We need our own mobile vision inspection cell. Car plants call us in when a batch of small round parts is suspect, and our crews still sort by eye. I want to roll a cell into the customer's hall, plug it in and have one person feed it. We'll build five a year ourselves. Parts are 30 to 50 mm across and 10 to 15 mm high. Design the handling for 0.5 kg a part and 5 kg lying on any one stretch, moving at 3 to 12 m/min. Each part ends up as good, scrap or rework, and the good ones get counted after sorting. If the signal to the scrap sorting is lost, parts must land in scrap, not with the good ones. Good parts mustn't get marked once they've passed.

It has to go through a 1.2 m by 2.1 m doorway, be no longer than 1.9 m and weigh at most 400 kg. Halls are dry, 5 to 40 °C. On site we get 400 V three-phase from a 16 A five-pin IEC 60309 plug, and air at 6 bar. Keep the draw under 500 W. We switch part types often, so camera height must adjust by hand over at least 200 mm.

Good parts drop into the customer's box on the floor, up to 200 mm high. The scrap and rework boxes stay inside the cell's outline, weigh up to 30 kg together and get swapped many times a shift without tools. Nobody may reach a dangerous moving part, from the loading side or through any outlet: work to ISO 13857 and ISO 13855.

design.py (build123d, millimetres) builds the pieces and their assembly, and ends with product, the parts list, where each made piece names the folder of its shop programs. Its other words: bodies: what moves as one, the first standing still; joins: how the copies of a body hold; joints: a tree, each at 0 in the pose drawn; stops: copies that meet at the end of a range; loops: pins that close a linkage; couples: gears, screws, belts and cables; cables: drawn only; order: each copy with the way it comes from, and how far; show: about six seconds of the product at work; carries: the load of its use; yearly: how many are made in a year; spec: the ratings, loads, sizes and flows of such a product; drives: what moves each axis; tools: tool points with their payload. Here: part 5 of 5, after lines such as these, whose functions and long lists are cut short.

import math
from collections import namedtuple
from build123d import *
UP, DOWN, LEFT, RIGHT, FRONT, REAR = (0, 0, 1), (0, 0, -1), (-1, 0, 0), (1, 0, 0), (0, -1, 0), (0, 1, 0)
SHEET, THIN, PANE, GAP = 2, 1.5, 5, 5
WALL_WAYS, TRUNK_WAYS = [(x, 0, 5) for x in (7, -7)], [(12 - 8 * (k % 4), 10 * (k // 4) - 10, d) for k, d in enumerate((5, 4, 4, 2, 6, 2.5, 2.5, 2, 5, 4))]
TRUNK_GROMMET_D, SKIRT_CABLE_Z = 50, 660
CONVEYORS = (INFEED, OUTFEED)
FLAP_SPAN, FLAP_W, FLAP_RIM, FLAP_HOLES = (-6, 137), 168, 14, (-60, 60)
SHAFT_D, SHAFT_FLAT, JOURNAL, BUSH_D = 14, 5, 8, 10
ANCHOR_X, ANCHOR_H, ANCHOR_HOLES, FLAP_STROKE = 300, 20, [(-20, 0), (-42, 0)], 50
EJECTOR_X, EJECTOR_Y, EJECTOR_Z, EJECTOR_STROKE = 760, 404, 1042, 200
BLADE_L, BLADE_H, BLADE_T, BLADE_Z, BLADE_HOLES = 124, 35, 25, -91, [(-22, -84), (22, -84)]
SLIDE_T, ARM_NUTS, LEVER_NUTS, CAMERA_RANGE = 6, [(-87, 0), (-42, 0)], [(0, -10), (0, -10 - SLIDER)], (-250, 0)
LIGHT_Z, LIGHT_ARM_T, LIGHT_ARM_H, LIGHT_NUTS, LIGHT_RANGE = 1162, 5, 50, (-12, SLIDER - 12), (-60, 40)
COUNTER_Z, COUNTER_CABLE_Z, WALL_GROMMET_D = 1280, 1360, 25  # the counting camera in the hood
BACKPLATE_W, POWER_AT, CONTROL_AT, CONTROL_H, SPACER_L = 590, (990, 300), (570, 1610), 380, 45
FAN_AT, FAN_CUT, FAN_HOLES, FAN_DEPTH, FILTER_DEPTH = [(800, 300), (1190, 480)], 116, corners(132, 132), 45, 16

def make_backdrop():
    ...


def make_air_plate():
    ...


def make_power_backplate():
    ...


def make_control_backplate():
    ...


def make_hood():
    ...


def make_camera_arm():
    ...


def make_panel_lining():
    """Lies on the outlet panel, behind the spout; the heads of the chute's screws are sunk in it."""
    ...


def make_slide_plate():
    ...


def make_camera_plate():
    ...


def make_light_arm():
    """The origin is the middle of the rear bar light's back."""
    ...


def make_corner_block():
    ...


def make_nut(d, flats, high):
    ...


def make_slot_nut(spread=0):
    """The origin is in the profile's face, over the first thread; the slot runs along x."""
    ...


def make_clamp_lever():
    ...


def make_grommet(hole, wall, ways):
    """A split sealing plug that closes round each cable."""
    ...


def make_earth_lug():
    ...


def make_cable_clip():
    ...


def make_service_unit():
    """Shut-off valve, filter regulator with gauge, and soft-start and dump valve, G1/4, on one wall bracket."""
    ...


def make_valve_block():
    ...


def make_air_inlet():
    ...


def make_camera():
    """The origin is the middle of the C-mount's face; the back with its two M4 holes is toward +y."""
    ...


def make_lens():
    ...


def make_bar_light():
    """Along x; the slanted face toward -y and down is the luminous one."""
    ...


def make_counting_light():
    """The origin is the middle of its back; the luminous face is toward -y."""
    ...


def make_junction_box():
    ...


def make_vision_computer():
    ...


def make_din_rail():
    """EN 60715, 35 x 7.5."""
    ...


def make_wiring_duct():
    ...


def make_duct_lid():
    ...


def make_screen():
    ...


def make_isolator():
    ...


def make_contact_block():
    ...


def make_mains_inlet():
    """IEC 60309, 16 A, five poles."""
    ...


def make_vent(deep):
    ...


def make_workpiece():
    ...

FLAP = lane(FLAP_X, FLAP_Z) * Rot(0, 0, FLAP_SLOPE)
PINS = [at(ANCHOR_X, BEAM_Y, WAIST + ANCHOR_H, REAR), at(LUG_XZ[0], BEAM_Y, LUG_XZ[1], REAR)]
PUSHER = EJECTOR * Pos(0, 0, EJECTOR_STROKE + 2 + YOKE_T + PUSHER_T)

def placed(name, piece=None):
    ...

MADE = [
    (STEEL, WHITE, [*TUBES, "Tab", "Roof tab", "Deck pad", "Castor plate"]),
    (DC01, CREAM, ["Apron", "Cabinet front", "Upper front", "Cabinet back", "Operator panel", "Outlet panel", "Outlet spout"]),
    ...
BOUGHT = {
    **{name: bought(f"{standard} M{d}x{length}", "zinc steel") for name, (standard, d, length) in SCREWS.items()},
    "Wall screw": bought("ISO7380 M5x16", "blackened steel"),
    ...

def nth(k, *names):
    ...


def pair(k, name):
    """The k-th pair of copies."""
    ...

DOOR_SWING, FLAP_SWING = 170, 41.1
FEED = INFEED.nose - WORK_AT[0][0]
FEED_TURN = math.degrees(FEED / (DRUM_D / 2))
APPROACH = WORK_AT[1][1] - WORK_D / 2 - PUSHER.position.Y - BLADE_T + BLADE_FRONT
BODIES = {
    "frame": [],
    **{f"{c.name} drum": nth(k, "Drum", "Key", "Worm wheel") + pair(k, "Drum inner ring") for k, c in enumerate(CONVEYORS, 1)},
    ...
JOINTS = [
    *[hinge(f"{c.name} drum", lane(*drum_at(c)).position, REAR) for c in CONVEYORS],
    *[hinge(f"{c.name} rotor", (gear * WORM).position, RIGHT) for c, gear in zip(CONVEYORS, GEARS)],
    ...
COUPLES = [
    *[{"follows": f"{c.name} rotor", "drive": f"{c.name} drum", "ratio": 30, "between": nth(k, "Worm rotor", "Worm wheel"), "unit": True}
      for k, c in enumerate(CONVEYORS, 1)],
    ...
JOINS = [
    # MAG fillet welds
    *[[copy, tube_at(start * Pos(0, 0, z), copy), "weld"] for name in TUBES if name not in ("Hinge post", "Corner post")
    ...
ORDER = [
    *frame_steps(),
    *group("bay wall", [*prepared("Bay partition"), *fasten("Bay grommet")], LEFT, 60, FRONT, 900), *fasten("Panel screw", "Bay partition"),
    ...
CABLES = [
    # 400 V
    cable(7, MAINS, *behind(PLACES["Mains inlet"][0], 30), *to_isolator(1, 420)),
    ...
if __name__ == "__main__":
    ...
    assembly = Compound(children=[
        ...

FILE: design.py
        *placed("Panel lining", make_panel_lining()),  # Panel lining
        *placed("Stop nut", make_slot_nut()),  # Stop nut
        *placed("Stop screw"),  # Stop screw
        *placed("Slide plate", make_slide_plate()),  # Slide plate
        *placed("Clamp lever", make_clamp_lever()),  # Clamp lever
        *placed("Camera arm", make_camera_arm()),  # Camera arm
        *placed("Camera plate", make_camera_plate()),  # Camera plate
        *placed("Camera screw"),  # Camera screw
        *placed("Camera", make_camera()),  # Camera
        *placed("Lens", make_lens()),  # Lens
        *placed("Light arm", make_light_arm()),  # Light arm
        *placed("Light arm screw"),  # Light arm screw

        *placed("Bar light", make_bar_light()),  # Bar light
        *placed("Corner block", make_corner_block()),  # Corner block
        *placed("Light screw"),  # Light screw
        *placed("Counting light", make_counting_light()),  # Counting light
        *placed("Hood", make_hood()),  # Hood
        *placed("Vision computer", make_vision_computer()),  # Vision computer
        *placed("Wall grommet", make_grommet(WALL_GROMMET_D, SHEET, WALL_WAYS)),  # Wall grommet
        *placed("Trunk grommet", make_grommet(TRUNK_GROMMET_D, SHEET, TRUNK_WAYS)),  # Trunk grommet
        *placed("Backdrop", make_backdrop()),  # Backdrop
        *placed("Spacer", make_nut(5, 10, SPACER_L)),  # Spacer
        *placed("Spacer screw"),  # Spacer screw
        *placed("Air plate", make_air_plate()),  # Air plate
        *placed("Service unit", make_service_unit()),  # Service unit
        *placed("Valve block", make_valve_block()),  # Valve block
        *placed("Air plate screw"),  # Air plate screw
        *placed("Air inlet", make_air_inlet()),  # Air inlet
        *placed("Air inlet nut", make_nut(16, 22, 5)),  # Air inlet nut
        *placed("Power backplate", make_power_backplate()),  # Power backplate
        *placed("Control backplate", make_control_backplate()),  # Control backplate
        *placed("Backplate screw"),  # Backplate screw
        *placed("DIN rail", make_din_rail()),  # DIN rail
        *placed("Wiring duct", make_wiring_duct()),  # Wiring duct
        *placed("Duct lid", make_duct_lid()),  # Duct lid
        *placed("Cabinet screw"),  # Cabinet screw
        *placed("Cable clip", make_cable_clip()),  # Cable clip
        *placed("Junction box", make_junction_box()),  # Junction box
        *placed("Screen", make_screen()),  # Screen
        *placed("Stop contacts", make_contact_block()),  # Stop contacts
        *placed("Reset contacts", make_contact_block()),  # Reset contacts
        *placed("Beacon holder", make_contact_block()),  # Beacon holder
        *placed("Isolator", make_isolator()),  # Isolator
        *placed("Mains inlet", make_mains_inlet()),  # Mains inlet
        *placed("Filter fan", make_vent(FAN_DEPTH)),  # Filter fan
        *placed("Outlet filter", make_vent(FILTER_DEPTH)),  # Outlet filter
        *placed("Workpiece", make_workpiece()),  # Workpiece
        *placed("Earth lug", make_earth_lug()),  # Earth lug
        *placed("Earth screw"),  # Earth screw
        *placed("Sheet screw"),  # Sheet screw
    ])

product = {
    "name": "Mobile vision inspection cell",
    "yearly": 5,
    "pieces": {**{name: {"folder": name.lower().replace(" ", "_"), "material": material, "finish": finish}
                  for material, finish, names in MADE for name in names}, **BOUGHT},
    "bodies": BODIES,
    "joins": JOINS,
    "joints": JOINTS,
    "stops": [
        *[{"joint": "light height", "at": end, "between": ["Sliding nut-1", stop]} for end, stop in zip(LIGHT_RANGE, pair(1, "Stop nut"))],
        *[{"joint": "camera height", "at": end, "between": ["Sliding nut-2", stop]} for end, stop in zip(CAMERA_RANGE, pair(2, "Stop nut"))],
        {"joint": "door", "at": 0, "between": ["Strike-2", "Door catch-1"]},
    ],
    "loops": [{"between": ["flap stroke", "flap"], "at": PINS[1].position, "axis": REAR}],
    "couples": COUPLES,
    "drives": [
        # 90 W at 1400 rpm through 30:1 at 60% gives 11 N m and 280 deg/s at 50 Hz. Wired in delta on the 400 V inverter, the motor keeps
        # its torque to 87 Hz: 20 to 82 Hz is 3 to 12 m/min, or 460 deg/s at most. 5 kg on a belt asks 0.4 N m.
        # The inverters are set to allow 11 N m at most, and the infeed's 2 N m when it drives.
        *[{"joint": f"{c.name} drum", "by": nth(k, "Motor stator", "Worm rotor"), "rated": 11, "peak": 20, "speed": 460} for k, c in enumerate(CONVEYORS, 1)],
        # At 6 bar; rated on the rod side, peak on the full bore
        {"joint": "flap stroke", "by": ["Flap cylinder-1", "Flap rod-1"], "rated": 104, "peak": 120, "speed": 250},
        {"joint": "ejector", "by": ["Ejector cylinder-1", "Ejector rods-1"], "rated": 245, "peak": 295, "speed": 400},
    ],
    "tools": [{"on": "Sweep bar-1", "at": (PUSHER * Pos(0, BLADE_Z)).position, "payload_kg": 0.5},
              {"on": "Flap-1", "at": (FLAP * Pos(FLAP_SPAN[1] - 25, SHAFT_FLAT + SHEET)).position, "payload_kg": 0.5}],
    # 400 V 3 A, three-phase: inlet, main switch, terminals. Breaker 1 feeds the two contactors in series and both inverters
    #   (1.2 A each, 1.8 A peak), and each inverter its motor (0.7 A, 1.3 A peak) by a screened 4 x 0.75 cable. Breaker 2 feeds the power supply.
    # Earth: the inlet's earth pin goes straight to the terminals. From there frame, deck, power backplate, the five sheets round the 400 V parts,
    #   the power supply and both inverters have a wire each; the fourth core of each motor cable earths the motor at its inverter.
    # 24 V 10 A from the power supply, by the fuse block: controller, safety relay, light controller, hub, screen, computer, fan and light curtain, 5.5 A in all.
    # Both cameras take their power from the computer's Ethernet ports. The light controller drives the square light on one channel,
    #   and the counting light and the flap light on the other.
    # Triggers: the sensor before each camera is looped from the controller's terminals to the light controller, whose timer fires the camera by wire
    #   once the part has run under the lens; the camera's strobe line in the same lead flashes the light for 0.1 ms, or 0.02 mm of travel.
    # Inputs of the controller: four light sensors and the flap's two reed switches by the junction box, the ejector's two by the deck duct.
    # Outputs: the valve block, the beacon, and the inverters' bus. The level belts have neither brakes nor encoders.
    # Stop circuit: three stop buttons, the door's two switches, in series at its top and its lower catch, and the bay's light curtain drop the
    #   safety relay, which opens both contactors and vents the air; the reset button arms it, and the air then builds up over 3 s.
    #   The curtain's sender is fed from the fuse block; its receiver is fed by the relay, and sends its two safety outputs back in the same lead.
    #   The relay's instant contacts vent the air and, by a lead of their own, act on the inverters' safe stop inputs, which brake the belts
    #   in 0.2 s. Its delayed contacts open the contactors after 0.5 s, so that the inverters keep their supply while they brake.
    "cables": CABLES,
    "spec": {"grams": 288000, "volts": 400, "watts": 500},
    "carries": [{"on": ["Long bed-1"], "newtons": 50}, {"on": ["Short bed-1"], "newtons": 50},
                {"on": ["Bay floor-1"], "newtons": 300}],  # the user's two boxes, for scrap and rework
    "order": ORDER,
    "show": [
        {"light": True, "seconds": 0.4},
        {"move": {"ejector": APPROACH}, "seconds": 0.3, "steady": True},
        {"move": {"ejector": EJECTOR_STROKE, "part swept off": EJECTOR_STROKE - APPROACH}, "seconds": 1, "steady": True},
        {"move": {"ejector": 0}, "seconds": 0.8},
        {"move": {"infeed drum": FEED_TURN, "outfeed drum": FEED_TURN, "part inspected": FEED}, "seconds": 1.4},
        {"move": {"flap stroke": -FLAP_STROKE, "outfeed drum": 1.4 * FEED_TURN}, "seconds": 0.7},
        {"move": {"flap stroke": 0, "outfeed drum": 1.8 * FEED_TURN}, "seconds": 0.7},
        {"move": {"door": DOOR_SWING / 2}, "seconds": 1},
    ],
}
